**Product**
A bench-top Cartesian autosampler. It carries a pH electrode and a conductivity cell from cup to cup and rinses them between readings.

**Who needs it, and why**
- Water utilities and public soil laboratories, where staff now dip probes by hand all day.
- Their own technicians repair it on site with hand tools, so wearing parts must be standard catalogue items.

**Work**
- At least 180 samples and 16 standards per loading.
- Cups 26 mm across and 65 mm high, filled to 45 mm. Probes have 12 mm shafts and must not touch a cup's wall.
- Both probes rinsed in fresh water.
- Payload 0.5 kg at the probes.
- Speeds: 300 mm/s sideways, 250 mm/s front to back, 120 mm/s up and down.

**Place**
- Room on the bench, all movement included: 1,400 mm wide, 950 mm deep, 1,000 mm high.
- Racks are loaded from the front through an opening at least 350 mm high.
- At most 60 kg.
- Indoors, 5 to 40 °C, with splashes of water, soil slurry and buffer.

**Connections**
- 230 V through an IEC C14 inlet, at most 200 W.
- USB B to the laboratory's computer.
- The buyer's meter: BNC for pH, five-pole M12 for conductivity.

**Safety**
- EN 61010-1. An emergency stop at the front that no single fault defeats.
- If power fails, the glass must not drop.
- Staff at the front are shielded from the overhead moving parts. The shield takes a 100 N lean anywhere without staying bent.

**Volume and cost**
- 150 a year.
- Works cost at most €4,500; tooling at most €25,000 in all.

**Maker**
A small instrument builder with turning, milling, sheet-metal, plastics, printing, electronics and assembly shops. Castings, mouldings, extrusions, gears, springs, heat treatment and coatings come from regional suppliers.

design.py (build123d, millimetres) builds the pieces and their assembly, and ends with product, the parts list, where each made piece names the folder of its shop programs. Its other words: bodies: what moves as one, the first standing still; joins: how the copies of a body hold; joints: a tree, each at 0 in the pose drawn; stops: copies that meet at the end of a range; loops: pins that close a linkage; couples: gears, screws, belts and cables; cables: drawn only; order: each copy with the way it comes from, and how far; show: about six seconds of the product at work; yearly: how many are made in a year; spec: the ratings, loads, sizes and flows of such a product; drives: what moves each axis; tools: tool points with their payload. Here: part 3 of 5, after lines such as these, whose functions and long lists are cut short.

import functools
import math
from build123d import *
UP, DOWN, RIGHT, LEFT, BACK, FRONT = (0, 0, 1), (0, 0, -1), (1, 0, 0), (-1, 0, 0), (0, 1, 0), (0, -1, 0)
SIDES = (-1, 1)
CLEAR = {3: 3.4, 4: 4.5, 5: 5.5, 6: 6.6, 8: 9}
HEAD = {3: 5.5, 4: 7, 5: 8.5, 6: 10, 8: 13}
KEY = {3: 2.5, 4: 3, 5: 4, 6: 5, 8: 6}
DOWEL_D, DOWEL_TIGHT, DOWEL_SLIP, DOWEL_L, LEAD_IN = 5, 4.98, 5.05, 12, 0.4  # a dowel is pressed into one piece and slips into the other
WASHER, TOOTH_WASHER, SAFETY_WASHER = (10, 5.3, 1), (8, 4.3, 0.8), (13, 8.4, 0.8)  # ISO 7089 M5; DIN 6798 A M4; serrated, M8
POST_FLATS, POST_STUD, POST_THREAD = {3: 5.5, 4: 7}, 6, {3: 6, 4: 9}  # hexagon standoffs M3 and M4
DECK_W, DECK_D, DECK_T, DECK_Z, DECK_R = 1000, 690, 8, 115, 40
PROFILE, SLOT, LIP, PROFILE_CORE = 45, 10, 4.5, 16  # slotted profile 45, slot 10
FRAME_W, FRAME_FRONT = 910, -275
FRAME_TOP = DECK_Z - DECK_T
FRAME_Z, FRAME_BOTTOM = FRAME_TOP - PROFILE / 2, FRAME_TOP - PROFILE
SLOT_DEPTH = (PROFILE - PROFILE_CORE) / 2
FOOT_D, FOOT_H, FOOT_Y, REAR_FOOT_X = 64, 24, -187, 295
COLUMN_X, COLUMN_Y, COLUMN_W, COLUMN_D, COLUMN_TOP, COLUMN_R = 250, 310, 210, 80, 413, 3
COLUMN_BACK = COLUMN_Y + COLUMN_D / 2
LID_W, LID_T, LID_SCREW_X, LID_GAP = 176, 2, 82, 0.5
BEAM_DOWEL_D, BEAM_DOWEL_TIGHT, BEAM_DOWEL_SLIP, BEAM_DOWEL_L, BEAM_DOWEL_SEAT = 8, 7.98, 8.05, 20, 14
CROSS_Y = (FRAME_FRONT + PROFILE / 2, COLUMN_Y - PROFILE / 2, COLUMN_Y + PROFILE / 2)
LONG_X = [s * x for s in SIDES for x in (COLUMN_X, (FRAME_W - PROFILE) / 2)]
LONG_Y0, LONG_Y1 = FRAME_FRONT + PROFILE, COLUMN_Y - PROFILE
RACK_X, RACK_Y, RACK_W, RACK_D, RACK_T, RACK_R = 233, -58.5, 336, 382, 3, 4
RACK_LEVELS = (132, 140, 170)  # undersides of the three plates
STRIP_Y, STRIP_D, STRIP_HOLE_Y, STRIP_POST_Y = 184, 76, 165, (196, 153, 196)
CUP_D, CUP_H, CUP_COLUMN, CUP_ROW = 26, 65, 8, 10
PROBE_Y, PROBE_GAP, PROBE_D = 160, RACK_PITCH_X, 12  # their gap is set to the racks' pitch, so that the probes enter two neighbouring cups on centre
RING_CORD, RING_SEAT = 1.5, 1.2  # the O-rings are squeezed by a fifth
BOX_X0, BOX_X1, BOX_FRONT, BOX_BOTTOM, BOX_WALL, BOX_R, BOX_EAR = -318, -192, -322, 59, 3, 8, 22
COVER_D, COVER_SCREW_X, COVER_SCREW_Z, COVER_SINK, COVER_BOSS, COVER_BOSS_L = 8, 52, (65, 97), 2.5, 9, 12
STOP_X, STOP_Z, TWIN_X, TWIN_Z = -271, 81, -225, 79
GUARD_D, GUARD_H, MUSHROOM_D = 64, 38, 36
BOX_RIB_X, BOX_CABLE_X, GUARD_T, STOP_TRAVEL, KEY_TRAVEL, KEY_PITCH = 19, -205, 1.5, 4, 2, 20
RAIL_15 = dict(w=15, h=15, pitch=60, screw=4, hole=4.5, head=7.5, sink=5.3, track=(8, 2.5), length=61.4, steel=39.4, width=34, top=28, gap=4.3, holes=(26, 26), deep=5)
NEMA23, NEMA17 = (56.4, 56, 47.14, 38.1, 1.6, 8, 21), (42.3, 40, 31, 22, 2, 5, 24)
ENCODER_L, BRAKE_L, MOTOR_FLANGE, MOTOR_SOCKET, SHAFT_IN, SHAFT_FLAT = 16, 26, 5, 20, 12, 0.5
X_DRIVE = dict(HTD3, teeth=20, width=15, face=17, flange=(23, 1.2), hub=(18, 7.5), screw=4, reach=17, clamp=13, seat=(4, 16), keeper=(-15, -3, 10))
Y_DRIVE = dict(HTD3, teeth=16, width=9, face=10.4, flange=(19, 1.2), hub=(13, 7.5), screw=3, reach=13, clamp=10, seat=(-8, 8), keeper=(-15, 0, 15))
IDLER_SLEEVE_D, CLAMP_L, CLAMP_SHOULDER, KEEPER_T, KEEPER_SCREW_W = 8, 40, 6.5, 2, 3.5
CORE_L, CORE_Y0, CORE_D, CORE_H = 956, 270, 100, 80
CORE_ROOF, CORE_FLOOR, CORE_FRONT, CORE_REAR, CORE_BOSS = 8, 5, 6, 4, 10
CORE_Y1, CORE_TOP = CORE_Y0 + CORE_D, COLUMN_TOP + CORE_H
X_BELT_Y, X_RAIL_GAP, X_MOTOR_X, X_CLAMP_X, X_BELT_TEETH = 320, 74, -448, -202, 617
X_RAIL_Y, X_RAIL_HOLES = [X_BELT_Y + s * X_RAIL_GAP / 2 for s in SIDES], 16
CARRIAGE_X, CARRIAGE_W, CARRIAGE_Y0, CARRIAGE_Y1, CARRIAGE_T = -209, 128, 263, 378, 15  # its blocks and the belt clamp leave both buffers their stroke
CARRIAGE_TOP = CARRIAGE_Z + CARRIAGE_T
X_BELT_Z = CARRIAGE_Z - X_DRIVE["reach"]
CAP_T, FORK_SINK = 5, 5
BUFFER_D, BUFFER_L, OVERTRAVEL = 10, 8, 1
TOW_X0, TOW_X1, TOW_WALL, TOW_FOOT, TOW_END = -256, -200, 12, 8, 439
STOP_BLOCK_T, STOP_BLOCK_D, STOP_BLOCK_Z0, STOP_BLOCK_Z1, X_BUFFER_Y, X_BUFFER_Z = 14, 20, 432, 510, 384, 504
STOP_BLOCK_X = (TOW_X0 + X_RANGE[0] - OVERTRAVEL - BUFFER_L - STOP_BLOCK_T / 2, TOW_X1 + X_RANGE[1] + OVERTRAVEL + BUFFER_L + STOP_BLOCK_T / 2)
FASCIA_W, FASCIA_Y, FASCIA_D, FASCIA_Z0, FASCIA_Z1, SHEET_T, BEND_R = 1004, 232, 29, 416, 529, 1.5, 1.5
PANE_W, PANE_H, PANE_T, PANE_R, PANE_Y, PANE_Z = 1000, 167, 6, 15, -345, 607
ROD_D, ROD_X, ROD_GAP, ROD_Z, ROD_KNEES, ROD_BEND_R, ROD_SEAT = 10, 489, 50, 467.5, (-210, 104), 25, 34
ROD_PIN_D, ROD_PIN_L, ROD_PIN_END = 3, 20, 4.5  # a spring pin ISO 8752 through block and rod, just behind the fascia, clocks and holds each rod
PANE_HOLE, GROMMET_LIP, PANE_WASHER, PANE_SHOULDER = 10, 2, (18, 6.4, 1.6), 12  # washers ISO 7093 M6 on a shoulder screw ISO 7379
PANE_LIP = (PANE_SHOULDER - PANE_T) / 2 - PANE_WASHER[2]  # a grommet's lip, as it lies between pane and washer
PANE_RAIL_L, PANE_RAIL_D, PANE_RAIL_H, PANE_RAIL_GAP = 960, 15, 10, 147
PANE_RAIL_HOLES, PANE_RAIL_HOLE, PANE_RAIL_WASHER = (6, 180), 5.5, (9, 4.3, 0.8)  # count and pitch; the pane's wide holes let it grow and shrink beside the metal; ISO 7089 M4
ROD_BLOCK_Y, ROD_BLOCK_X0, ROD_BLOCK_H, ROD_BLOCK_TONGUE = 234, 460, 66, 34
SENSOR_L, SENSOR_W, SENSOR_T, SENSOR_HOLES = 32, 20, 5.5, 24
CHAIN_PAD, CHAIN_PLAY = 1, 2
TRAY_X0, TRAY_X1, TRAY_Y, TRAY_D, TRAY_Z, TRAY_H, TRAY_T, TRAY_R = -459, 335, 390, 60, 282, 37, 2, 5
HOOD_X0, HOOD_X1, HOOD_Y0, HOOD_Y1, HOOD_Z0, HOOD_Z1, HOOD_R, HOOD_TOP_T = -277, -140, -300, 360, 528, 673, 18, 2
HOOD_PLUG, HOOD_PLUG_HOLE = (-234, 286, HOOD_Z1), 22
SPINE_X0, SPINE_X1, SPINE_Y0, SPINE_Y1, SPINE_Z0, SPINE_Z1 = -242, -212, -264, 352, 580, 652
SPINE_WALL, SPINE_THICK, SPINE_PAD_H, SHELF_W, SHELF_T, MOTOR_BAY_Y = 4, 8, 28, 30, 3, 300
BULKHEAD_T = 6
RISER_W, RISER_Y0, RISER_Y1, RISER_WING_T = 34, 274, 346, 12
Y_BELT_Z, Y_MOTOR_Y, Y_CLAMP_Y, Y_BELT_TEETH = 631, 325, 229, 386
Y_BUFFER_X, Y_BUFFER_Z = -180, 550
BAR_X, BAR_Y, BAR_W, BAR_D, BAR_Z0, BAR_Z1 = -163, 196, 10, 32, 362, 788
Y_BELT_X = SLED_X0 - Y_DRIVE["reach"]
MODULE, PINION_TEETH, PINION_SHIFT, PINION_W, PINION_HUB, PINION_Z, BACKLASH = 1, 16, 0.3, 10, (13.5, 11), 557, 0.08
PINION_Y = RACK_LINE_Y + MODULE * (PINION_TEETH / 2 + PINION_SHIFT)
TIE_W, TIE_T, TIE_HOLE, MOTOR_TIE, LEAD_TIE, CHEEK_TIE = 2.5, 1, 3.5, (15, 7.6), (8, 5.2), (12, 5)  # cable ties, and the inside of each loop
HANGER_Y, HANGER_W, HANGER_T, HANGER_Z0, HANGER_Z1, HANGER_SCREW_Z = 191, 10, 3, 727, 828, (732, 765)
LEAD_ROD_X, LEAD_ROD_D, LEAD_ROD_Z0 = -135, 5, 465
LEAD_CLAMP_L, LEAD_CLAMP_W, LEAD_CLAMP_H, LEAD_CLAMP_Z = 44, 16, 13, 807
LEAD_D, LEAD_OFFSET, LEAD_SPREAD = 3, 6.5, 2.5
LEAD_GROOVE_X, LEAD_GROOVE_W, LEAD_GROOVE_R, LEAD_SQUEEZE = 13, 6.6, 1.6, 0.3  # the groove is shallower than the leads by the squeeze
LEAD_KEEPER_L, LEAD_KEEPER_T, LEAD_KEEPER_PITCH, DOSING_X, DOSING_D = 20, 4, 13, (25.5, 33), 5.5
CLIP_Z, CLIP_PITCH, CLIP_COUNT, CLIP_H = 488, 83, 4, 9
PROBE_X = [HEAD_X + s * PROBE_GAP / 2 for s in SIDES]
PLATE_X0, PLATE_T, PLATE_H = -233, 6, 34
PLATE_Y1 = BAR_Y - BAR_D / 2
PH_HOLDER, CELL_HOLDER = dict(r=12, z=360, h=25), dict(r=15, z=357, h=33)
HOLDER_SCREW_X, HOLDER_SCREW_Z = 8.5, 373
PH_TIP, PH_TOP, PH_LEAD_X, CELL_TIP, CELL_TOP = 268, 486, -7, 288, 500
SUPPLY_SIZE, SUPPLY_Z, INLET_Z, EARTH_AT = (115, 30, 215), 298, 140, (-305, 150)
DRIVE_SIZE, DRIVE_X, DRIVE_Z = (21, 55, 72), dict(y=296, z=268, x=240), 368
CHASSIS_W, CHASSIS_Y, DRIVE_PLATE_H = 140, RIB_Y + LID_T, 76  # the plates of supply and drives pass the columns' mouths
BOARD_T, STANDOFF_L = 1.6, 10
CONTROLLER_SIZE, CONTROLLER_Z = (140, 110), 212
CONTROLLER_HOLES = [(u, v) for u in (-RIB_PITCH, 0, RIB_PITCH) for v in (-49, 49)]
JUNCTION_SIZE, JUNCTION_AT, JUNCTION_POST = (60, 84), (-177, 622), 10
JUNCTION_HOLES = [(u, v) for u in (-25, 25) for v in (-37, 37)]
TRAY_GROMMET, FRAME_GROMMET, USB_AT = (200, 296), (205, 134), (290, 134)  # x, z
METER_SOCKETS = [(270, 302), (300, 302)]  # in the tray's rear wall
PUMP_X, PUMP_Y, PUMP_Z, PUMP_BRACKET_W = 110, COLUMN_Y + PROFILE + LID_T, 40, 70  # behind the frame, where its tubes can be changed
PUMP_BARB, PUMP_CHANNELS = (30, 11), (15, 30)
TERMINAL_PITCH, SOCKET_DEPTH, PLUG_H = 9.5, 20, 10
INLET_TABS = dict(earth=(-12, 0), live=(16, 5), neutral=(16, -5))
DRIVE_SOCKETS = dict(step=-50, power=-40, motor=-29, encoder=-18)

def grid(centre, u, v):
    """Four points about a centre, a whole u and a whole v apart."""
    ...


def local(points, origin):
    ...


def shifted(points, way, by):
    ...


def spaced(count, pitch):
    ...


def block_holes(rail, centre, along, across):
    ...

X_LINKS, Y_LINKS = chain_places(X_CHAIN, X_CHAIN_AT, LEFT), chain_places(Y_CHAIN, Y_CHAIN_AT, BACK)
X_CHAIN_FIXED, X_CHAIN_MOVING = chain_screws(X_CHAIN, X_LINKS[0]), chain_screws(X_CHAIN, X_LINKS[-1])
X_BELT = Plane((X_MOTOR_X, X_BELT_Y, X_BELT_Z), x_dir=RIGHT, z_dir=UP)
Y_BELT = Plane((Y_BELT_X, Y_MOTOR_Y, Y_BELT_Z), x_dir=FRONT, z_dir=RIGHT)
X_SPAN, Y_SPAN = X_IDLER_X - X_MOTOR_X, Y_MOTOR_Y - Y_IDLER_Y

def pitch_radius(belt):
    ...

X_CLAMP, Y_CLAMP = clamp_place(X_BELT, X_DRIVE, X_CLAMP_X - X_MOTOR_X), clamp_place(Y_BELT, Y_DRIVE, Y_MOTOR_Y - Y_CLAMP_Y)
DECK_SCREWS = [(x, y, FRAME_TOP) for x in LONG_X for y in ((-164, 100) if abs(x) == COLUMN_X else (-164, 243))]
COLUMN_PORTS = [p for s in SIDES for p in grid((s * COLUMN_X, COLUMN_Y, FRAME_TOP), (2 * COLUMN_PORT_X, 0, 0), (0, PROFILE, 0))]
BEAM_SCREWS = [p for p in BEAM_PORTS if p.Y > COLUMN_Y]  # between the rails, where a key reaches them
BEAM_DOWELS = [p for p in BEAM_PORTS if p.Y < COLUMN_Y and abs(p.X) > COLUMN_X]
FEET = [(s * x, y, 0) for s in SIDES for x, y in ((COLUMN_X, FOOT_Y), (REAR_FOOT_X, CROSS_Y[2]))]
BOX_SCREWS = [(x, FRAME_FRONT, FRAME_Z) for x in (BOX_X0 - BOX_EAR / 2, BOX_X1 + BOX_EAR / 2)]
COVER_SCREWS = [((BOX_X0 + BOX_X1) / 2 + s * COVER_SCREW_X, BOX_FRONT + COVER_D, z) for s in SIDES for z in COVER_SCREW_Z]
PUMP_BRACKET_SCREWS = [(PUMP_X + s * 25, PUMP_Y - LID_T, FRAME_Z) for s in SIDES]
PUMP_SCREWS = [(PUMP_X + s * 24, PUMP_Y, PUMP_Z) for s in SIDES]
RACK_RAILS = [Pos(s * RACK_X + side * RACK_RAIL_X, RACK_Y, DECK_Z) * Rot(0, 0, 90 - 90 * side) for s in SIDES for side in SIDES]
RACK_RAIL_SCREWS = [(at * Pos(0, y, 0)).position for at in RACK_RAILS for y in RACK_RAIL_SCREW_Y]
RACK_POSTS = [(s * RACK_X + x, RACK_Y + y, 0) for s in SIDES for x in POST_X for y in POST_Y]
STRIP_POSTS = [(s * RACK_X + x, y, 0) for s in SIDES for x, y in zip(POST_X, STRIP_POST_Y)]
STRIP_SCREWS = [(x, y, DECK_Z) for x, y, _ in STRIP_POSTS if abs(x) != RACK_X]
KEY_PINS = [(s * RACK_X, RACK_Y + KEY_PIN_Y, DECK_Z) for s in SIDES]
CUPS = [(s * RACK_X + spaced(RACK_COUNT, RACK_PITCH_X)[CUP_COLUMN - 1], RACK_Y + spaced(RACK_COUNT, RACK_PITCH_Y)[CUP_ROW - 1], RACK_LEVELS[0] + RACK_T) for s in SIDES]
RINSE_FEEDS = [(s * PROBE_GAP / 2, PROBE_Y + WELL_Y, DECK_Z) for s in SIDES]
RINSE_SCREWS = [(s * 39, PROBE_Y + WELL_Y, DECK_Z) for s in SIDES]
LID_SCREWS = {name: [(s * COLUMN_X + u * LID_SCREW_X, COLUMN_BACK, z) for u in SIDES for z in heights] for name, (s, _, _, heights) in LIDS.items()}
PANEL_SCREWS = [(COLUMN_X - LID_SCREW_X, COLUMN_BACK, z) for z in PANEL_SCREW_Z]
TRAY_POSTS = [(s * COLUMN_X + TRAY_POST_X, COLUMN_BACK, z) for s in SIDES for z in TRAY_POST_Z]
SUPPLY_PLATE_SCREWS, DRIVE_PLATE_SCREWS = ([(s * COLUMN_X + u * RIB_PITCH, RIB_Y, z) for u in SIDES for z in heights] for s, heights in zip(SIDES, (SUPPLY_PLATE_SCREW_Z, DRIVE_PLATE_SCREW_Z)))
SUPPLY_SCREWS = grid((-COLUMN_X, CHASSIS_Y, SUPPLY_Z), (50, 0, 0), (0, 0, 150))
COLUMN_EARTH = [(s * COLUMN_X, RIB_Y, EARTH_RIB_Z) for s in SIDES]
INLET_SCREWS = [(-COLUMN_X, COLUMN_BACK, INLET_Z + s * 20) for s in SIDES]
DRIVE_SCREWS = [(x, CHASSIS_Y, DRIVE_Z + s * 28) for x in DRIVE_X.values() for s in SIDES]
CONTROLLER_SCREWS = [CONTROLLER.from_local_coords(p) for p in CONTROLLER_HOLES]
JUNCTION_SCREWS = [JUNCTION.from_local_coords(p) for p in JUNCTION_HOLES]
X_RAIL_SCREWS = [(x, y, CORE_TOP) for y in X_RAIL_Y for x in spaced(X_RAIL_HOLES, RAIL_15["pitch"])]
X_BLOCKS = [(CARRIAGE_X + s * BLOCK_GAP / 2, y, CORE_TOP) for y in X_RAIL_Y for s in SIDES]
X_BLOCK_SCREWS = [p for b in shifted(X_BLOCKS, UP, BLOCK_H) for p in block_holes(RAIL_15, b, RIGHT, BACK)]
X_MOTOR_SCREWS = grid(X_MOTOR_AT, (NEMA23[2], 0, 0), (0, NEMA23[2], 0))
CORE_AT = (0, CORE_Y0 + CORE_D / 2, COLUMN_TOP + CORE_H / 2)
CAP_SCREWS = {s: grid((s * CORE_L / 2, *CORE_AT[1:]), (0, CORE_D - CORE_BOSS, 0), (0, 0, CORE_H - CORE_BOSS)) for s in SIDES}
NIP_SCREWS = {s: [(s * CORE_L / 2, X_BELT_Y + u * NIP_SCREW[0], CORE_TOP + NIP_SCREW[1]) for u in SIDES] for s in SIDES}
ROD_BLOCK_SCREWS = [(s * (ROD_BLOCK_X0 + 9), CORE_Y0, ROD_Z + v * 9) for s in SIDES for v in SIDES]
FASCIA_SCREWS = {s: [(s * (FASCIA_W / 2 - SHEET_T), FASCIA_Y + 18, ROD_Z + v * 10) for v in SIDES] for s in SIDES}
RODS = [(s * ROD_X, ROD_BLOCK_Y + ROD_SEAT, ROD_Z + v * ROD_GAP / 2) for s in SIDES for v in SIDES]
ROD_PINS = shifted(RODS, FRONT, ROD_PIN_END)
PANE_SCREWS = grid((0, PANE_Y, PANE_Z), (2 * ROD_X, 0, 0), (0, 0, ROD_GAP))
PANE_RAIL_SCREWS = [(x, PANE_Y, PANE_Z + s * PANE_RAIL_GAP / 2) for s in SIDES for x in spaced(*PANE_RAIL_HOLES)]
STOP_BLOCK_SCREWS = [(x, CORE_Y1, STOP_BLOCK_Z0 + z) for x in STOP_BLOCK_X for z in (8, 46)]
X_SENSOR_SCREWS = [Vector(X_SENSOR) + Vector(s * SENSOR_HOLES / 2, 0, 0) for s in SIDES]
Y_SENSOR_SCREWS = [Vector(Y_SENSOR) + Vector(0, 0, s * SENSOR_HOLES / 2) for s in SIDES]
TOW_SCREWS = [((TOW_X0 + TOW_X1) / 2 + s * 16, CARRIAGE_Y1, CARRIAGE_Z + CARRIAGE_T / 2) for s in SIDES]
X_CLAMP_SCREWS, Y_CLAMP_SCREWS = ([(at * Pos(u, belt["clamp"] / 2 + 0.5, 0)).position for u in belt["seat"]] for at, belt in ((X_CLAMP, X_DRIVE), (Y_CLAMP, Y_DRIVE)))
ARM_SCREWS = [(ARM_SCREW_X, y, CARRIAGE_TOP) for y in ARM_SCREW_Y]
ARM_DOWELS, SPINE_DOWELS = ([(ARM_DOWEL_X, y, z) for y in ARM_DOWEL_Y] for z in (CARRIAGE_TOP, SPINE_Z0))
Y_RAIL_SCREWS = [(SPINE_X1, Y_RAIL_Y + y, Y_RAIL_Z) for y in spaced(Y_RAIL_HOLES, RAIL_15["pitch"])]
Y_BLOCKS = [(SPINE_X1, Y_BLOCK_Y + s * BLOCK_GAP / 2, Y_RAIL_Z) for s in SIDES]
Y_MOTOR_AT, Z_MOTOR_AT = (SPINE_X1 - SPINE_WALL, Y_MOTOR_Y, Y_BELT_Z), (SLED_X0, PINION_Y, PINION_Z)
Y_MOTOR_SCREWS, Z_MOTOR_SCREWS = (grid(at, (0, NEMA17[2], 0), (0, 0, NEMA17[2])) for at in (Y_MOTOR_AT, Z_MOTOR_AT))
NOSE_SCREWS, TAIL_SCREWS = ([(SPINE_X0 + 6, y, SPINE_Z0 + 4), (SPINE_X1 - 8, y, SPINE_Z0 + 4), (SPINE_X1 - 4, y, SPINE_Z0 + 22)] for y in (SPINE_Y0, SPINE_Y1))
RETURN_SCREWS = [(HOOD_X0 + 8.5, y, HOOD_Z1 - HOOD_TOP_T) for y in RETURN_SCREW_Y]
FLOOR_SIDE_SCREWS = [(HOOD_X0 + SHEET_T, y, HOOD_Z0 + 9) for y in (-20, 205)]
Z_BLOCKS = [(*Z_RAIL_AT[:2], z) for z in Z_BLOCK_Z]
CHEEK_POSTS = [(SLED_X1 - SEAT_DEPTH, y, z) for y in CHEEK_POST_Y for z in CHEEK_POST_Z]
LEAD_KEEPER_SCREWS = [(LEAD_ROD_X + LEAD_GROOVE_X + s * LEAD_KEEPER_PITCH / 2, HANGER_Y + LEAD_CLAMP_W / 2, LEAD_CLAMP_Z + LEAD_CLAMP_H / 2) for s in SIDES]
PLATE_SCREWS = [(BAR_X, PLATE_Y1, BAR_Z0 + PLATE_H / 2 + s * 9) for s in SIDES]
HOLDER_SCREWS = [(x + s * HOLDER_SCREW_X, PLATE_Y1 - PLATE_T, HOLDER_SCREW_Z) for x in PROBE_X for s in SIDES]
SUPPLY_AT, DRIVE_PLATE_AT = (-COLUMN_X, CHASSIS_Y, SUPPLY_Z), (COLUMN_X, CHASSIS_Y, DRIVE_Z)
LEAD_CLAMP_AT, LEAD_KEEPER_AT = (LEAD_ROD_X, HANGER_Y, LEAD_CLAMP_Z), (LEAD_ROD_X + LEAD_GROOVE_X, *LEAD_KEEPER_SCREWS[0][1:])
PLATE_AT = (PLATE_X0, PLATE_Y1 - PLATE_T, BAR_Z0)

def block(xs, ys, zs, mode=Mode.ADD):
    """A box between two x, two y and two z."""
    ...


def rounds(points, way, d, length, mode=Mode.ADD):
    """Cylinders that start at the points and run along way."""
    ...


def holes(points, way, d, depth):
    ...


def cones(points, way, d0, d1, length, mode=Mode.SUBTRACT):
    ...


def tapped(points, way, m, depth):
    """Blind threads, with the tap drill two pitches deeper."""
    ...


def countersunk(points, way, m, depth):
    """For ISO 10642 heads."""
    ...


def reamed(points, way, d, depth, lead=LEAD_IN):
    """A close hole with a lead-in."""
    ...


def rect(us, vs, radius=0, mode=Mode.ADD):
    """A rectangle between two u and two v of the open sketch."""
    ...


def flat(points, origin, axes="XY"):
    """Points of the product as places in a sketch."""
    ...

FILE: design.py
def make_lead_clamp():
    """The keeper squeezes both leads into the groove in its rear face; its holes are for dosing hoses. Its origin is on the rod's axis."""
    back = LEAD_CLAMP_W / 2
    with BuildPart() as clamp:
        with BuildSketch():
            rect((-LEAD_ROD_D, LEAD_CLAMP_L - LEAD_ROD_D), (-back, back), 5)
            rect([LEAD_GROOVE_X + s * LEAD_GROOVE_W / 2 for s in SIDES], (back - LEAD_D + LEAD_SQUEEZE, 2 * back), LEAD_GROOVE_R, Mode.SUBTRACT)
        extrude(amount=LEAD_CLAMP_H)
        holes([(0, 0, 0)], UP, LEAD_ROD_D + 0.1, LEAD_CLAMP_H)
        holes([(x, 0, 0) for x in DOSING_X], UP, DOSING_D, LEAD_CLAMP_H)
        holes([(0, 0, LEAD_CLAMP_H / 2)], BACK, 3, back)
        tapped(local(LEAD_KEEPER_SCREWS, LEAD_CLAMP_AT), FRONT, 3, 10)
    return clamp.part


def make_lead_keeper():
    """Seats on the clamp on both sides of the groove, so that its screws cannot crush the leads; its edges are round where they leave."""
    with BuildPart() as keeper:
        with BuildSketch(Plane.YZ):
            rect((0, LEAD_KEEPER_T), (-LEAD_CLAMP_H / 2, LEAD_CLAMP_H / 2), 1.5)
        extrude(amount=LEAD_KEEPER_L / 2, both=True)
        holes(local(LEAD_KEEPER_SCREWS, LEAD_KEEPER_AT), BACK, CLEAR[3], LEAD_KEEPER_T)
    return keeper.part


def make_probe_plate():
    with BuildPart() as plate:
        with BuildSketch(Plane.XZ):
            rect((0, BAR_X + BAR_W / 2 - PLATE_X0), (0, PLATE_H), 2)
            with Locations(*flat(PLATE_SCREWS, PLATE_AT, "XZ")):
                Circle(CLEAR[4] / 2, mode=Mode.SUBTRACT)
            with Locations(*flat(HOLDER_SCREWS, PLATE_AT, "XZ")):
                Circle(CLEAR[3] / 2, mode=Mode.SUBTRACT)
        extrude(amount=-PLATE_T)
    return plate.part


def holder(sizes):
    """The seat of a 12 mm electrode, with a nylon set screw in front. Its origin is on the probe's axis."""
    r, back, screw_z = sizes["r"], PLATE_Y1 - PLATE_T - PROBE_Y, HOLDER_SCREW_Z - sizes["z"]
    with BuildPart() as part:
        with BuildSketch():
            Circle(r)
            rect((-r, r), (0, back))
            rect((-r, r), (back, 2 * r), mode=Mode.SUBTRACT)
        extrude(amount=sizes["h"])
        reamed([(0, 0, sizes["h"])], DOWN, PROBE_D + 0.2, sizes["h"])
        tapped([(s * HOLDER_SCREW_X, back, screw_z) for s in SIDES], FRONT, 3, 7)
        holes([(0, 0, screw_z)], FRONT, 4, r)
    return part.part


def make_ph_holder():
    return holder(PH_HOLDER)


def make_cell_holder():
    return holder(CELL_HOLDER)


def board(size, screws):
    with BuildPart() as pcb:
        with BuildSketch():
            Rectangle(*size)
            with Locations(*screws):
                Circle(1.6, mode=Mode.SUBTRACT)
        extrude(amount=BOARD_T)
    return pcb.part


def make_controller_board():
    return board(CONTROLLER_SIZE, CONTROLLER_HOLES)


def make_junction_board():
    return board(JUNCTION_SIZE, JUNCTION_HOLES)


# ---------------------------------------------------------------- bought parts

ORIGIN = [(0, 0, 0)]


def turned(*points):
    """A solid of revolution about z from (radius, z) points."""
    with BuildPart() as part:
        with BuildSketch(Plane.XZ):
            Polygon(*points, align=None)
        revolve(axis=Axis.Z)
    return part.part


def hexagon(flats, z, height, mode=Mode.ADD):
    with BuildSketch(Plane.XY.offset(z)) as plan:
        RegularPolygon(flats / 2, 6, major_radius=False)
    extrude(plan.sketch, amount=height, mode=mode)


@functools.cache
def make_screw(standard, m, length):
    """The origin is on the face that bears on the work; a countersunk or headless screw has it on top."""
    with BuildPart() as screw:
        rounds(ORIGIN, DOWN, m, length)
        top, key = 0, KEY[m] * 0.8
        if standard == "ISO4762":
            top, key = m, KEY[m]
            rounds(ORIGIN, UP, HEAD[m], m)
            chamfer(screw.edges().sort_by(Axis.Z)[-1], m / 10)
        elif standard == "ISO7380":
            top = 0.55 * m
            with BuildSketch(Plane.XZ):
                with BuildLine():
                    Polyline((0.42 * m, top), (0, top), (0, 0), (0.95 * m, 0), (0.95 * m, m / 12))
                    RadiusArc((0.95 * m, m / 12), (0.42 * m, top), -m)
                make_face()
            revolve(axis=Axis.Z)
        elif standard == "ISO10642":
            cones(ORIGIN, DOWN, 2.24 * m, m, 0.62 * m, Mode.ADD)
        else:
            key = m / 2
        hexagon(key, top, -0.4 * m, Mode.SUBTRACT)
    return screw.part


def make_nut(m, flats, height):
    with BuildPart() as nut:
        hexagon(flats, 0, height)
        holes(ORIGIN, UP, m, height)
    return nut.part


def make_sleeve(outside, bore, length):
    with BuildPart() as sleeve:
        rounds(ORIGIN, UP, outside, length)
        holes(ORIGIN, UP, bore, length)
    return sleeve.part


def make_post(length, m=4):
    """A hexagon standoff, its stud below z = 0."""
    with BuildPart() as post:
        hexagon(POST_FLATS[m], 0, length)
        rounds(ORIGIN, DOWN, m, POST_STUD)
        holes([(0, 0, length)], DOWN, m, POST_THREAD[m])
    return post.part


def make_shoulder_screw():
    """ISO 7379, shoulder 6, M5; its origin is where the shoulder seats."""
    h = PANE_SHOULDER
    with BuildPart() as screw:
        add(turned((0, -9.5), (2.5, -9.5), (2.5, -2.4), (1.93, -2.4), (1.93, 0), (3, 0), (3, h), (5, h), (5, h + 4), (4.5, h + 4.5), (0, h + 4.5)))
        hexagon(3, h + 4.5, -2.4, Mode.SUBTRACT)
    return screw.part


def make_spring_pin():
    """ISO 8752, as it sits in its hole; it runs down from the origin."""
    r, wall, h = ROD_PIN_D / 2, 0.6, ROD_PIN_L
    with BuildPart() as pin:
        add(turned((r - wall, 0), (r - 0.3, 0), (r, -wall), (r, wall - h), (r - 0.3, -h), (r - wall, -h)))
        block((0, ROD_PIN_D), (-0.18, 0.18), (-h, 0), Mode.SUBTRACT)
    return pin.part


def make_tapping_screw():
    """Pan head, 2.9 x 13."""
    return turned((0, -13), (0.5, -13), (1.45, -10.7), (1.45, 0), (2.75, 0), (2.75, 1.4), (1.8, 2.4), (0, 2.4))


def make_tie(width, height):
    """Drawn round its bundle, with the tail cut off; its origin is under the middle of its back."""
    with BuildPart() as tie:
        with BuildSketch(Plane.XZ):
            rect((-width / 2 - TIE_T, width / 2 + TIE_T), (-height - TIE_T, TIE_T), TIE_T + 0.5)
            rect((-width / 2, width / 2), (-height, 0), 0.5, Mode.SUBTRACT)
        extrude(amount=TIE_W / 2, both=True)
        block((-2.5, 2.5), (-2.35, 2.35), (0, 3.6))
    return tie.part


def make_hole_plug():
    """A domed head on a skirt of barbed fingers."""
    r = HOOD_PLUG_HOLE / 2
    with BuildPart() as plug:
        add(turned((0, 1.6), (r / 2, 1.4), (r + 2.25, 0.6), (r + 2.25, 0), (r, 0), (r, -HOOD_TOP_T), (r + 0.4, -HOOD_TOP_T), (r - 0.4, -9), (r - 1.2, -9), (r - 1.2, 0), (0, 0)))
        for turn in range(0, 180, 45):
            Box(3 * r, 2, 9, rotation=(0, 0, turn), align=(Align.CENTER, Align.CENTER, Align.MAX), mode=Mode.SUBTRACT)
    return plug.part


def make_pin(length, d=DOWEL_D):
    r, c = d / 2, d / 10
    return turned((0, 0), (r - c, 0), (r, c), (r, length - c), (r - c, length), (0, length))


def make_clinch_nut():
    return turned((1.5, -0.9), (2.1, -0.9), (2.1, 0), (3.15, 0), (3.15, 1.5), (1.5, 1.5))


def make_slot_nut():
    """For slot 10; its shoulders lie on z = 0, and a sprung ball on the slot's floor keeps it where it is put."""
    with BuildPart() as nut:
        with BuildSketch(Plane.YZ):
            side = [(4.85, 1.8), (4.85, 0), (7.5, 0), (7.5, -5), (5, -7.5)]
            Polygon(*[(-u, v) for u, v in side], *side[::-1], align=None)
        extrude(amount=11, both=True)
        rounds([(7, 0, LIP - SLOT_DEPTH)], UP, 5, 3)
        fillet(nut.edges().group_by(Axis.Z)[0], 2)
        holes([(0, 0, 1.8)], DOWN, 5, 10)
    return nut.part


def make_foot():
    with BuildPart() as foot:
        add(turned((0, 0), (FOOT_D / 2, 0), (FOOT_D / 2, 8), (FOOT_D / 2 - 5, 12), (13, FOOT_H - 6), (0, FOOT_H - 6)))
        hexagon(13, FOOT_H - 6, 6)
        rounds([(0, 0, FOOT_H)], UP, 10, 70)
    return foot.part


def make_buffer(stud):
    return turned((0, -stud), (2, -stud), (2, 0), (BUFFER_D / 2, 0), (BUFFER_D / 2, BUFFER_L - 1), (BUFFER_D / 2 - 1, BUFFER_L), (0, BUFFER_L))


def make_grommet(hole, panel, lip=GROMMET_LIP):
    r, bore = hole / 2, {10: 6, 20: 15, 30: 24}[hole] / 2
    top, end = lip, -panel - lip
    return turned((bore, top), (r + 2.5, top), (r + 2.5, 0), (r, 0), (r, -panel), (r + min(2, r / 4), -panel), (r, end), (bore, end))


def make_o_ring(bore):
    with BuildPart() as ring:
        Torus((bore + RING_CORD) / 2, RING_CORD / 2)
    return ring.part


def make_snap_bush():
    """Lines a cable hole through the core of a frame member: a collar on one side, four barbed fingers on the other."""
    r, top = CLEAR[8] / 2, PROFILE_CORE
    with BuildPart() as bush:
        add(turned((r - 0.5, top + 1), (r + 0.4, top + 1), (r + 0.4, top), (r, top), (r, 0), (r + 0.35, 0), (r - 0.2, -2), (r - 0.5, -2)))
        for turn in (0, 90):
            Box(3 * r, 1.2, top, rotation=(0, 0, turn), mode=Mode.SUBTRACT)
    return bush.part


def rail_section(sizes, play=0):
    height, radius = sizes["track"]
    with BuildSketch(Plane.YZ) as section:
        rect((-sizes["w"] / 2 - play, sizes["w"] / 2 + play), (0, sizes["h"] + play))
        with Locations(*[(s * (sizes["w"] / 2 + 0.5), height) for s in SIDES]):
            Circle(radius - play, mode=Mode.SUBTRACT)
    return section.sketch


def make_rail(sizes, length, count):
    with BuildPart() as rail:
        extrude(rail_section(sizes), amount=length / 2, both=True)
        screws = [(x, 0, sizes["h"]) for x in spaced(count, sizes["pitch"])]
        holes(screws, DOWN, sizes["hole"], sizes["h"])
        holes(screws, DOWN, sizes["head"], sizes["sink"])
    return rail.part


def make_block(sizes):
    """Its origin is on the rail's underside."""
    w, top = sizes["width"] / 2, sizes["top"]
    with BuildPart() as carriage:
        block((-sizes["steel"] / 2, sizes["steel"] / 2), (-w, w), (sizes["gap"], top))
        block((-sizes["length"] / 2, sizes["length"] / 2), (0.5 - w, w - 0.5), (sizes["gap"], top - 0.8))  # return caps and wipers
        extrude(rail_section(sizes, 0.05), amount=sizes["length"], both=True, mode=Mode.SUBTRACT)
        tapped(block_holes(sizes, (0, 0, top), RIGHT, BACK), DOWN, sizes["screw"], sizes["deep"])
    return carriage.part


def motor_sockets(nema, brake=0):
    """The floors of the sockets for the windings and the encoder."""
    return Vector(nema[0] / 2 - 3, 0, -MOTOR_SOCKET), Vector(nema[0] / 2 - 5, 0, -nema[1] - brake - ENCODER_L / 2)


def make_motor(nema, brake=0):
    """A stepper with its encoder's cap; its two sockets look along x."""
    side, length, bolts, pilot, pilot_h, shaft, _ = nema
    screws = grid((0, 0, 0), (bolts, 0, 0), (0, bolts, 0))
    with BuildPart() as motor:
        with BuildSketch():
            RectangleRounded(side, side, 5)
        extrude(amount=-length - brake)
        rounds([(0, 0, -length - brake)], DOWN, side - 4, ENCODER_L)
        rounds(ORIGIN, UP, pilot, pilot_h)
        holes([(0, 0, pilot_h)], DOWN, shaft + 0.1, pilot_h + SHAFT_IN + 0.05)
        holes(motor_sockets(nema, brake), RIGHT, 9, 4)
        if nema == NEMA23:
            holes(screws, DOWN, 5.1, MOTOR_FLANGE)
            holes(shifted(screws, DOWN, MOTOR_FLANGE), DOWN, 13, length + ENCODER_L)
        else:
            tapped(screws, DOWN, 3, 4.5)
    return motor.part


def make_motor_shaft(nema):
    d, length = nema[5:]
    with BuildPart() as shaft:
        rounds([(0, 0, -SHAFT_IN)], UP, d, SHAFT_IN + length)
        chamfer(shaft.edges().sort_by(Axis.Z)[-1], 0.4)
        block((d / 2 - SHAFT_FLAT, d), (-d, d), (3, length), Mode.SUBTRACT)
    return shaft.part


def toothed_wheel(belt, flange_t):
    r, (groove_w, groove_d), face = pitch_radius(belt) - belt["land"], belt["groove"], belt["face"]
    with BuildPart() as wheel:
        with BuildSketch():
            Circle(r)
            with PolarLocations(r, belt["teeth"]):
                SlotOverall(2 * groove_d, groove_w, mode=Mode.SUBTRACT)
        extrude(amount=face / 2, both=True)
        for s in SIDES:
            rounds([(0, 0, s * face / 2)], (0, 0, s), belt["flange"][0], flange_t)
    return wheel.part


def hub_screw_z(belt):
    return -belt["face"] / 2 - belt["flange"][1] - belt["hub"][1] / 2


def make_pulley(belt, bore):
    """Its origin is the middle of the teeth; the hub is toward the motor."""
    with BuildPart() as pulley:
        add(toothed_wheel(belt, belt["flange"][1]))
        rounds([(0, 0, -belt["face"] / 2 - belt["flange"][1])], DOWN, *belt["hub"])
        holes([(0, 0, -30)], UP, bore, 60)
        holes([(0, 0, hub_screw_z(belt))], RIGHT, belt["screw"], belt["hub"][0])
    return pulley.part


def make_idler(belt):
    with BuildPart() as idler:
        add(toothed_wheel(belt, 1.2))
        holes([(0, 0, -30)], UP, IDLER_SLEEVE_D + 0.06, 60)
    return idler.part


def make_belt(belt, span):
    """Drawn round both wheels, from the motor's axis along x."""
    r, pitch, (tooth_w, tooth_h) = pitch_radius(belt), belt["pitch"], belt["tooth"]
    half = span + math.pi * r

    def point(s, depth):
        side, s = (1, s % (2 * half)) if s % (2 * half) < half else (-1, s % (2 * half) - half)
        turn = max(0, s - span) / r
        return span / 2 + side * (min(s, span) - span / 2 + (r - depth) * math.sin(turn)), -side * (r - depth) * math.cos(turn)

    tooth = [(-tooth_w / 2, 0), (-tooth_w / 5, tooth_h), (tooth_w / 5, tooth_h), (tooth_w / 2, 0)]
    teeth = Wire.make_polygon([point(k * pitch + u, belt["land"] + h) for k in range(round(2 * half / pitch)) for u, h in tooth])
    with BuildSketch() as back:
        with Locations((span / 2, 0)):
            SlotCenterToCenter(span, 2 * (r + belt["back"]))
    with BuildPart() as band:
        extrude(Face(back.wire(), [teeth]).moved(Pos(0, 0, -belt["width"] / 2)), amount=belt["width"], dir=UP, clean=False)
    return band.part


def make_chain_link(chain, end=False):
    """Its pins stand at the origin and its eyes a pitch along x; it bends toward +z. A divider keeps the probes' leads apart from the rest. An end link has a pad with two threaded bushes, and holes for the ties that relieve the cables."""
    pitch, h, w, wall, swing = chain["pitch"], chain["height"], chain["width"] / 2, chain["wall"], chain["step"] + CHAIN_PLAY
    with BuildPart() as link:
        for x, way, y0 in ((0, -1, w - wall / 2), (pitch, 1, w - wall)):  # the outer and the inner half of each cheek
            with BuildSketch(Plane.XZ) as cheek:
                with Locations((pitch / 2, 0)):
                    SlotCenterToCenter(pitch, h)
                for angle in (-CHAIN_PLAY, swing):
                    with Locations((x + way * pitch / 2 * math.cos(math.radians(angle)), pitch / 2 * math.sin(math.radians(angle)))):
                        SlotCenterToCenter(pitch, h + 0.4, rotation=way * angle, mode=Mode.SUBTRACT)
            for y in (y0, -y0 - wall / 2):
                extrude(cheek.sketch.moved(Pos(0, y, 0)), amount=wall / 2, dir=BACK)
        for s in SIDES:
            rounds([(0, s * (w - wall / 2), 0)], (0, s, 0), chain["pin"], wall / 2 - 0.1)
            holes([(pitch, s * (w - wall / 2), 0)], (0, s, 0), chain["pin"] + 0.1, wall / 2)
        for z, angle in ((h / 2, swing), (-h / 2, CHAIN_PLAY)):  # lid and floor
            gap = h / 2 * math.tan(math.radians(angle / 2)) + 0.4
            block((gap, pitch - gap), (wall - w, w - wall), (z, z - math.copysign(wall / 2, z)))
        block((pitch / 4, 3 * pitch / 4), (chain["divider"] - 0.5, chain["divider"] + 0.5), (-h / 2, h / 2))
        if end:
            block((pitch / 4, 3 * pitch / 4), (wall - w, w - wall), (-h / 2 - CHAIN_PAD, -h / 2))
            bushes = [(pitch / 2, s * chain["holes"] / 2, -h / 2 - CHAIN_PAD) for s in SIDES]
            rounds(bushes, UP, 1.2 * chain["screw"] + 0.2, chain["bush"])
            holes(bushes, UP, chain["screw"], chain["bush"])
            holes([(pitch / 7, y, 0) for y in spaced(3, w / 2)], DOWN, 0.7 * wall, h)
    return link.part


def make_sensor():
    """Its lead leaves through the middle of its back."""
    with BuildPart() as sensor:
        with BuildSketch():
            RectangleRounded(SENSOR_L, SENSOR_W, 2)
        extrude(amount=SENSOR_T)
        countersunk([(s * SENSOR_HOLES / 2, 0, SENSOR_T) for s in SIDES], DOWN, 3, SENSOR_T)
    return sensor.part

def make_electrode_head():
    """Its origin is where it sits on the holder."""
    h = PH_TOP - PH_HOLDER["z"] - PH_HOLDER["h"]
    with BuildPart() as head:
        add(turned((0, 0), (11, 0), (11, 29), (13, 31), (13, 39), (11, 41), (11, h - 14), (10, h - 13), (0, h - 13)))
        rounds([(PH_LEAD_X, 0, h - 13)], UP, 5.5, 13)
    return head.part


def make_electrode_stem():
    with BuildPart() as stem:
        rounds(ORIGIN, DOWN, PROBE_D, PH_HOLDER["z"] + PH_HOLDER["h"] - PH_TIP - 12)
        chamfer(stem.edges().sort_by(Axis.Z)[0], 1.5)
    return stem.part


def make_electrode_bulb():
    with BuildPart() as bulb:
        rounds(ORIGIN, UP, 9, 12)
        fillet(bulb.edges().sort_by(Axis.Z)[0], 4)
    return bulb.part


def make_conductivity_cell():
    """Its origin is where it sits on the holder."""
    seat = CELL_HOLDER["z"] + CELL_HOLDER["h"]
    tip, top = CELL_TIP - seat, CELL_TOP - seat
    with BuildPart() as cell:
        add(turned((0, tip), (PROBE_D / 2 - 1, tip), (PROBE_D / 2, tip + 1), (PROBE_D / 2, 0), (12.5, 0), (12.5, 44), (5, 48), (2.5, 60),
                   (2.5, top - 27), (4, top - 25), (4, top - 6), (2.5, top), (0, top)))
        block((-PROBE_D, PROBE_D), (-2, 2), (tip + 4, tip + 20), Mode.SUBTRACT)  # measuring gap
    return cell.part


def make_lead_clip():
    with BuildPart() as clip:
        with BuildSketch():
            rect((-LEAD_ROD_D / 2, LEAD_OFFSET + LEAD_D / 2), (-5.5, 5.5), 1.5)
            Circle(LEAD_ROD_D / 2, mode=Mode.SUBTRACT)
            rect((-5, 0), (-1.9, 1.9), mode=Mode.SUBTRACT)
            with Locations(*[(LEAD_OFFSET, s * LEAD_SPREAD) for s in SIDES]):
                Circle(LEAD_D / 2 - 0.05, mode=Mode.SUBTRACT)
                Rectangle(4, LEAD_D - 0.6, align=(Align.MIN, Align.CENTER), mode=Mode.SUBTRACT)
        extrude(amount=CLIP_H)
    return clip.part


def make_cup():
    r = CUP_D / 2
    return turned((0, 0), (r - 1, 0), (r, 1), (r, CUP_H), (r - 0.8, CUP_H), (r - 0.8, 1.4), (r - 1.4, 0.8), (0, 0.8))


def make_stop_guard():
    """Open at the top, where the deck covers the button."""
    r = GUARD_D / 2
    with BuildPart() as guard:
        add(turned((11.25, 0), (r - 5, 0), (r, GUARD_H - 5), (r, GUARD_H), (r - 3, GUARD_H), (r - 7, GUARD_T), (11.25, GUARD_T)))
        block((-r, r), (FRAME_TOP - 0.5 - STOP_Z, r), (0, GUARD_H), Mode.SUBTRACT)
    return guard.part


def make_stop_button():
    return turned((0, -32), (10.5, -32), (10.5, -13), (11, -13), (11, 0), (14.75, 0), (14.75, 9), (7.05, 9), (7.05, 0), (0, 0))


def make_stop_mushroom():
    with BuildPart() as mushroom:
        rounds([(0, 0, 17)], UP, MUSHROOM_D, 13)
        fillet(mushroom.edges().sort_by(Axis.Z)[-1], 5)
        rounds([(0, 0, STOP_TRAVEL)], UP, 14, 17 - STOP_TRAVEL)
    return mushroom.part


def make_twin_button():
    with BuildPart() as button:
        with BuildSketch():
            RectangleRounded(20, 42, 8)
        extrude(amount=6)
        with BuildSketch(Plane.XY.offset(6)):
            with GridLocations(0, KEY_PITCH, 1, 2):
                RectangleRounded(16.1, 17.1, 6.05)
        extrude(amount=-5, mode=Mode.SUBTRACT)
        rounds(ORIGIN, DOWN, 16, 12)
        rounds(ORIGIN, DOWN, 15, 28)
    return button.part


def make_twin_key():
    with BuildPart() as key:
        with BuildSketch(Plane.XY.offset(1 + KEY_TRAVEL)):
            RectangleRounded(16, 17, 6)
        extrude(amount=6)
        fillet(key.edges().group_by(Axis.Z)[-1], 1)
    return key.part


def make_pump():
    """The head stands on the flange, the motor below it; each channel has an upper suction barb and a lower delivery barb."""
    with BuildPart() as pump:
        with BuildSketch():
            RectangleRounded(56, 40, 6)
            with Locations(*flat(PUMP_SCREWS, (PUMP_X, 0, PUMP_Z), "XZ")):
                Circle(CLEAR[3] / 2, mode=Mode.SUBTRACT)
        extrude(amount=3)
        rounds(ORIGIN, UP, 40, 38)
        rounds(ORIGIN, DOWN, 27.5, 50)
        rounds([(0, s * PUMP_BARB[1], z) for s in SIDES for z in PUMP_CHANNELS], LEFT, 4, PUMP_BARB[0])
    return pump.part


def make_barb(sizes):
    """A straight hose fitting that points along z."""
    r, root, tip = sizes["hose"] / 2, sizes["hexagon"], sizes["hexagon"] + sizes["tail"]
    with BuildPart() as barb:
        rounds(ORIGIN, DOWN, sizes["thread"][0], sizes["stud"])
        hexagon(sizes["flats"], 0, root)
        add(turned((0, root), (r, root), (r, tip - 6), (sizes["barb"] / 2, tip - 6), (r - 0.3, tip), (0, tip)))
        holes([(0, 0, tip)], DOWN, sizes["bore"], tip + sizes["stud"])
    return barb.part


def make_supply():
    """Its origin is on its plate; the terminals are at the lower end."""
    w, d, h = SUPPLY_SIZE
    with BuildPart() as supply:
        block((-w / 2, w / 2), (-d, 0), (-h / 2, h / 2))
        block((-w / 2 + 1, w / 2 - 1), (-d, -8), (-h / 2, 17 - h / 2), Mode.SUBTRACT)
        with Locations(*[(x, -14, 9 - h / 2) for x in spaced(9, TERMINAL_PITCH)]):
            Box(8, 12, 16)
        with Locations(*[(x, -d, z) for x in spaced(4, 24) for z in spaced(3, 56)]):
            Box(14, 2, 44, mode=Mode.SUBTRACT)  # vents
        tapped(local(SUPPLY_SCREWS, SUPPLY_AT), FRONT, 4, 5)
    return supply.part


def make_inlet():
    """IEC C14 with switch and fuse drawer."""
    with BuildPart() as inlet:
        with BuildSketch():
            RectangleRounded(51.5, 31, 2)
            SlotOverall(50, 14, rotation=90)
        extrude(amount=3)
        with BuildSketch():
            RectangleRounded(47.1, 27.1, 2)
        extrude(amount=-24)
        block((-22, -5), (-12.3, 12.3), (-13.5, 3), Mode.SUBTRACT)
        with Locations((-15.5, -7, -6), (-15.5, 7, -6), (-11.5, 0, -6)):
            Box(4, 2, 15)
        block((8, 20), (-9, 9), (3, 5.5))
        with Locations(*[(x, y, -28) for x, y in INLET_TABS.values()]):
            Box(4.8, 0.8, 8)
        countersunk([(0, s * 20, 3) for s in SIDES], DOWN, 3, 3)
    return inlet.part


def make_ring_terminal():
    with BuildPart() as terminal:
        with BuildSketch():
            Circle(4)
            rect((0, 12), (-2, 2))
            Circle(2.15, mode=Mode.SUBTRACT)
        extrude(amount=0.8)
        rounds([(9, 0, 2.4)], RIGHT, 4.6, 11)
    return terminal.part


def make_drive():
    """Its origin is on its plate; its four sockets look down."""
    w, d, h = DRIVE_SIZE
    with BuildPart() as drive:
        block((-w / 2, w / 2), (-d, 0), (-h / 2, h / 2))
        with Locations(*[(w / 2, y - d / 2, 0) for y in spaced(6, 7)]):
            Box(6, 4, h, mode=Mode.SUBTRACT)  # cooling ribs
        with Locations(*[(-2, y, -h / 2) for y in DRIVE_SOCKETS.values()]):
            Box(11, 8, 8, mode=Mode.SUBTRACT)
        tapped([(0, 0, p[2] - DRIVE_Z) for p in DRIVE_SCREWS[:2]], FRONT, 3, 6)
    return drive.part


def make_panel_socket(d, mouth):
    r = d / 2
    return turned((0, -SOCKET_DEPTH), (r - 1, -SOCKET_DEPTH), (r - 1, -10), (r, -10), (r, 0), (r + 2, 0), (r + 2, 2), (r - 1.2, 2), (r - 1.2, mouth), (r - 2, mouth), (r - 2, -6), (0, -6))


# ---------------------------------------------------------------- places

def seats(points, way, by=0, x=None):
    """Places whose z looks along way, a distance from the points."""
    return [Location(Plane(p, x_dir=x, z_dir=way)) for p in shifted(points, way, by)]


def at_height(points, z):
    return [Pos(Vector(p).X, Vector(p).Y, z) for p in points]


def keeper_place(clamp, belt):
    return clamp * Pos(0, -belt["land"] - belt["back"], 0)


def idler_place(plane, belt, span):
    return Location(plane) * Pos(span, 0, 0) * Rot(0, 0, -span / belt["pitch"] % 1 * 360 / belt["teeth"])


def set_screw_place(hub, z, nema, length):
    """Its tip bears on the flat of the motor's shaft."""
    return [hub * Pos(nema[5] / 2 - SHAFT_FLAT + length, 0, z) * Rot(0, 90, 0)]


RACK_TOP, LID_OUT = RACK_LEVELS[2] + RACK_T, COLUMN_BACK + LID_T
Y_MOTOR, Y_SHAFT = (seats([Y_MOTOR_AT], RIGHT, x=way)[0] for way in (UP, FRONT))
Z_MOTOR, Z_SHAFT = (seats([Z_MOTOR_AT], RIGHT, x=way)[0] for way in (FRONT, DOWN))
PINION = seats([(BAR_X - PINION_W / 2 - PINION_HUB[1], PINION_Y, PINION_Z)], RIGHT, x=DOWN)[0]
X_IDLER, Y_IDLER = Location(X_BELT) * Pos(X_SPAN, 0, 0), Location(Y_BELT) * Pos(Y_SPAN, 0, 0)
STOP_PANEL, TWIN_PANEL = (seats([at], FRONT, x=RIGHT)[0] for at in ((STOP_X, BOX_FRONT, STOP_Z), (TWIN_X, BOX_FRONT, TWIN_Z)))
INLET = seats([(-COLUMN_X, LID_OUT, INLET_Z)], BACK, x=RIGHT)[0]
EARTH = [(EARTH_AT[0], COLUMN_BACK, EARTH_AT[1])]
LUG_T, EARTH_NUT_H = 0.8, 3.2
BONDS = TOOTH_WASHER[2] + LUG_T + EARTH_NUT_H  # the incoming earth lies under a nut of its own, and the two bonds on top of that
USB, METERS = [(USB_AT[0], LID_OUT, USB_AT[1])], [(x, TRAY_Y + TRAY_D, z) for x, z in METER_SOCKETS]
PH_SEAT, CELL_SEAT = ((x, PROBE_Y, sizes["z"] + sizes["h"]) for x, sizes in zip(PROBE_X, (PH_HOLDER, CELL_HOLDER)))
LEAD_ROD = (LEAD_ROD_X, HANGER_Y, LEAD_ROD_Z0)

PLACES = {
    "Cross member": [Pos(0, y, FRAME_Z) * Rot(0, 0, 180 * (y > 0)) for y in CROSS_Y],
    "Long member": [Pos(x, LONG_Y0, FRAME_Z) for x in LONG_X],
    "Deck nut": seats(DECK_SCREWS, UP, -LIP, BACK),
    "Box nut": seats(BOX_SCREWS, FRONT, -LIP, RIGHT),
    "Bracket nut": seats(PUMP_BRACKET_SCREWS, BACK, -LIP, RIGHT),
    "Cable bush": [at for y, way in zip(CROSS_Y, (FRONT, FRONT, BACK)) for at in seats([(math.copysign(BOX_CABLE_X, y), y, FRAME_Z)], way, -PROFILE_CORE / 2)],
    "Foot": at_height(FEET, 0),
    "Foot nut": at_height(FEET, FRAME_BOTTOM - 7),
    "Foot washer": at_height(FEET, FRAME_BOTTOM - 2),
    "Column": [Pos(s * COLUMN_X, COLUMN_Y, FRAME_TOP) for s in SIDES],
    "Rack rail": RACK_RAILS,
    "Rack floor": [Pos(s * RACK_X, RACK_Y, RACK_LEVELS[0]) for s in SIDES],
    "Rack plate": [Pos(s * RACK_X, RACK_Y, z) for s in SIDES for z in RACK_LEVELS[1:]],
    "Standards floor": [Pos(s * RACK_X, STRIP_Y, RACK_LEVELS[0]) for s in SIDES],
    "Standards plate": [Pos(s * RACK_X, STRIP_Y, z) for s in SIDES for z in RACK_LEVELS[1:]],
    "Standards foot": at_height(STRIP_POSTS, DECK_Z),
    "Key pin": seats(KEY_PINS, UP, -DECK_T),
    "Short spacer": at_height(RACK_POSTS + STRIP_POSTS, RACK_LEVELS[0] + RACK_T),
    "Long spacer": at_height(RACK_POSTS + STRIP_POSTS, RACK_LEVELS[1] + RACK_T),
    "Rack foot": at_height(RACK_POSTS, DECK_Z),
    "Sample cup": [Pos(p) for p in CUPS],
    "Feed barb": seats(RINSE_FEEDS, DOWN),
    "Feed O-ring": seats(RINSE_FEEDS, DOWN, -RING_SEAT / 2),
    "Box washer": seats(BOX_SCREWS, FRONT, 5),
    "Cover screw": seats(COVER_SCREWS, FRONT, COVER_D - COVER_SINK),
    "Pump nut": seats(PUMP_SCREWS, FRONT, LID_T),
    "Inlet nut": seats(INLET_SCREWS, FRONT),
    "Earth nut": seats(EARTH, FRONT, BONDS - EARTH_NUT_H) + seats(EARTH, FRONT, BONDS + 2 * LUG_T + TOOTH_WASHER[2]),
    "Earth terminal": seats(EARTH, FRONT, TOOTH_WASHER[2], DOWN) + seats(EARTH, FRONT, BONDS, UP) + seats(EARTH, FRONT, BONDS + LUG_T, (1, 0, 1))
    + seats(COLUMN_EARTH[:1], BACK, TOOTH_WASHER[2], LEFT),
    "Earth lock washer": seats(EARTH, FRONT) + seats(EARTH, FRONT, BONDS + 2 * LUG_T) + seats(COLUMN_EARTH[:1], BACK),
    "Column washer": seats(COLUMN_PORTS, DOWN, PROFILE - SLOT_DEPTH),
    "Beam washer": seats(BEAM_SCREWS, UP, CORE_FLOOR),
    "Beam dowel": seats(BEAM_DOWELS, UP, -BEAM_DOWEL_SEAT),
    "Motor drive": [Pos(x, CHASSIS_Y, DRIVE_Z) * Rot(0, 0, 180) for x in DRIVE_X.values()],
    "Standoff": seats(CONTROLLER_SCREWS, BACK, -STANDOFF_L),
    "Tray post": seats(TRAY_POSTS, BACK, x=UP),
    "X rail": [Pos(0, y, CORE_TOP) for y in X_RAIL_Y],
    "X block": [Pos(p) for p in X_BLOCKS],
    "End cap": [Pos(s * CORE_L / 2, *CORE_AT[1:]) * Rot(0, 0, 90 - 90 * s) for s in SIDES],
    "Nip guard": [Pos(s * CORE_L / 2, X_BELT_Y, CORE_TOP) * Rot(0, 0, 90 - 90 * s) for s in SIDES],
    "Nip guard screw": [at for s in SIDES for at in seats(NIP_SCREWS[s], (s, 0, 0), CAP_T)],
    "Rod block": [Pos(s * ROD_X, CORE_Y0, ROD_Z) * Rot(0, 90 - 90 * s, 0) for s in SIDES],
    "Guard rod": [Pos(p) for p in RODS],
    "Rod pin": [at for p in ROD_PINS for at in seats([p], (math.copysign(1, p.X), 0, 0), ROD_PIN_L / 2, BACK)],
    "Pane grommet": seats(PANE_SCREWS, FRONT),
    "Pane washer": seats(PANE_SCREWS, FRONT, PANE_LIP) + seats(PANE_SCREWS, BACK, PANE_T + PANE_LIP),
    "Pane screw": seats(PANE_SCREWS, FRONT, -(PANE_T + PANE_SHOULDER) / 2),
    "Pane rail": [Pos(0, PANE_Y, PANE_Z + s * PANE_RAIL_GAP / 2) for s in SIDES],
    "Pane rail washer": seats(PANE_RAIL_SCREWS, BACK, PANE_T),
    "Stop block": [Pos(x, CORE_Y1, STOP_BLOCK_Z0) for x in STOP_BLOCK_X],
    "X buffer": [seats([(x, X_BUFFER_Y, X_BUFFER_Z)], (-s, 0, 0), STOP_BLOCK_T / 2)[0] for s, x in zip(SIDES, STOP_BLOCK_X)],
    "X sensor nut": seats(X_SENSOR_SCREWS, DOWN, SHEET_T),
    "X chain end": [X_LINKS[0], X_LINKS[-1]],
    "X chain link": X_LINKS[1:-1],
    "Dowel": seats(ARM_DOWELS + SPINE_DOWELS, UP, -DOWEL_L / 2),
    "Y block": seats(Y_BLOCKS, RIGHT, x=BACK),
    "Y buffer": seats([(Y_BUFFER_X, SPINE_Y0, Y_BUFFER_Z)], BACK) + seats([(Y_BUFFER_X, RISER_Y0, Y_BUFFER_Z)], FRONT),
    "Y chain end": [Y_LINKS[0], Y_LINKS[-1]],
    "Y chain link": Y_LINKS[1:-1],
    "Junction spacer": seats(JUNCTION_SCREWS, BACK),
    "Floor nut": seats(FLOOR_SIDE_SCREWS, RIGHT, SHEET_T),
    "Return nut": seats(RETURN_SCREWS, DOWN, SHEET_T),
    "Z block": seats(Z_BLOCKS, LEFT, x=UP),
    "Cheek post": seats(CHEEK_POSTS, RIGHT),
    "Lead clip": [Pos(LEAD_ROD_X, HANGER_Y, CLIP_Z - CLIP_H / 2 + k * CLIP_PITCH) for k in range(CLIP_COUNT)],
}

CAP, BUTTON, SUNK, GRUB = "ISO4762", "ISO7380", "ISO10642", "ISO4026"
SCREWS = {  # standard, thread, length, places
    "Front frame screw": (CAP, 8, 50, seats([(x, FRAME_FRONT, FRAME_Z) for x in LONG_X], FRONT, -SLOT_DEPTH)),
    "Rear frame screw": (CAP, 8, 100, seats([(x, COLUMN_Y + PROFILE, FRAME_Z) for x in LONG_X], BACK, -SLOT_DEPTH)),
    "Column screw": (CAP, 8, 50, seats(COLUMN_PORTS, DOWN, PROFILE - SLOT_DEPTH + SAFETY_WASHER[2])),
    "Deck screw": (SUNK, 5, 20, seats(DECK_SCREWS, UP, DECK_T)),
    "Rack rail screw": (CAP, 4, 16, seats(RACK_RAIL_SCREWS, DOWN, DECK_T)),
    "Rinse block screw": (CAP, 4, 16, seats(RINSE_SCREWS, DOWN, DECK_T)),
    "Rack screw": (BUTTON, 4, 45, at_height(RACK_POSTS, RACK_TOP)),
    "Standards screw": (BUTTON, 4, 45, at_height(STRIP_POSTS, RACK_TOP)),
    "Standards deck screw": (CAP, 4, 16, seats(STRIP_SCREWS, DOWN, DECK_T)),
    "Box screw": (CAP, 5, 16, seats(BOX_SCREWS, FRONT, 5 + WASHER[2])),
    "Bracket screw": (CAP, 5, 12, seats(PUMP_BRACKET_SCREWS, BACK, LID_T)),
    "Pump screw": (CAP, 3, 10, seats(PUMP_SCREWS, BACK, 3)),
    "Lid screw": (BUTTON, 4, 8, seats(LID_SCREWS["supply"] + LID_SCREWS["controller"] + LID_SCREWS["drive"], BACK, LID_T)),
    "Panel screw": (BUTTON, 4, 8, seats(PANEL_SCREWS + LID_SCREWS["inlet"] + LID_SCREWS["socket"], BACK, LID_T)),
    "Chassis screw": (BUTTON, 4, 8, seats(SUPPLY_PLATE_SCREWS + DRIVE_PLATE_SCREWS, BACK, LID_T)),
    "Supply screw": (BUTTON, 4, 5, seats(SUPPLY_SCREWS, FRONT, LID_T)),
    "Inlet screw": (SUNK, 3, 10, seats(INLET_SCREWS, BACK, LID_T + 3)),
    "Earth stud": (BUTTON, 4, 16, seats(EARTH, BACK, LID_T)),
    "Column earth screw": (BUTTON, 4, 8, seats(COLUMN_EARTH[:1], BACK, TOOTH_WASHER[2] + LUG_T)),
    "Drive screw": (BUTTON, 3, 6, seats(DRIVE_SCREWS, FRONT, LID_T)),
    "Controller screw": (BUTTON, 3, 6, seats(CONTROLLER_SCREWS, BACK, BOARD_T)),
    "Tray screw": (BUTTON, 4, 10, seats(TRAY_POSTS, BACK, TRAY_Y + TRAY_T - COLUMN_BACK)),
    "Beam screw": (CAP, 8, 25, seats(BEAM_SCREWS, UP, CORE_FLOOR + SAFETY_WASHER[2])),
    "X motor screw": (CAP, 5, 12, seats(X_MOTOR_SCREWS, DOWN, MOTOR_FLANGE)),
    "X pulley screw with thread lock": (GRUB, 4, 5, set_screw_place(Location(X_BELT), hub_screw_z(X_DRIVE), NEMA23, 5)),
    "X rail screw": (CAP, 4, 16, seats(X_RAIL_SCREWS, UP, RAIL_15["h"] - RAIL_15["sink"])),
    "Cap screw": (SUNK, 4, 12, [at for s in SIDES for at in seats(CAP_SCREWS[s], (s, 0, 0), CAP_T)]),
    "X tension screw with thread lock": (CAP, 5, 20, seats([(CORE_L / 2, X_BELT_Y, X_BELT_Z)], RIGHT, CAP_T)),
    "Rod block screw": (CAP, 5, 35, seats(ROD_BLOCK_SCREWS, FRONT, CORE_Y0 - ROD_BLOCK_Y - 7)),
    "Fascia screw": (BUTTON, 4, 8, [at for s in SIDES for at in seats(FASCIA_SCREWS[s], (s, 0, 0), SHEET_T)]),
    "Pane rail screw": (BUTTON, 4, 16, seats(PANE_RAIL_SCREWS, BACK, PANE_T + PANE_RAIL_WASHER[2])),
    "X sensor screw": (SUNK, 3, 10, seats(X_SENSOR_SCREWS, UP, SENSOR_T)),
    "Stop block screw": (CAP, 4, 20, seats(STOP_BLOCK_SCREWS, BACK, STOP_BLOCK_D - 4.5)),
    "Tray chain screw": (BUTTON, 4, 6, seats(X_CHAIN_FIXED, DOWN, TRAY_T)),
    "X keeper screw": (BUTTON, 3, 8, [keeper_place(X_CLAMP, X_DRIVE) * at for at in seats([(u, 0, -KEEPER_SCREW_W) for u in X_DRIVE["keeper"]], FRONT, KEEPER_T)]),
    "X block screw": (CAP, 4, 12, seats(X_BLOCK_SCREWS, UP, CARRIAGE_T - 7)),
    "X clamp screw": (CAP, 4, 16, seats(X_CLAMP_SCREWS, UP, CARRIAGE_T - 5)),
    "Tow arm screw": (CAP, 5, 20, seats(TOW_SCREWS, BACK, TOW_WALL)),
    "Tow chain screw": (CAP, 4, 12, seats(X_CHAIN_MOVING, UP, TOW_FOOT)),
    "Arm screw": (CAP, 6, 65, seats(ARM_SCREWS, UP, SPINE_Z0 + SPINE_THICK - CARRIAGE_TOP)),
    "Y rail screw": (CAP, 4, 16, seats(Y_RAIL_SCREWS, RIGHT, RAIL_15["h"] - RAIL_15["sink"])),
    "Y motor screw": (CAP, 3, 8, seats(Y_MOTOR_SCREWS, RIGHT, SPINE_WALL)),
    "Y pulley screw with thread lock": (GRUB, 3, 4, set_screw_place(Location(Y_BELT), hub_screw_z(Y_DRIVE), NEMA17, 4)),
    "Y tension screw with thread lock": (CAP, 4, 25, seats([(Y_BELT_X, SPINE_Y0, Y_BELT_Z)], FRONT, BULKHEAD_T)),
    "Y sensor screw": (SUNK, 3, 12, seats(Y_SENSOR_SCREWS, LEFT, SENSOR_T)),
    "Nose screw": (CAP, 4, 12, seats(NOSE_SCREWS, FRONT, BULKHEAD_T)),
    "Tail screw": (BUTTON, 4, 12, seats(TAIL_SCREWS, BACK, BULKHEAD_T)),
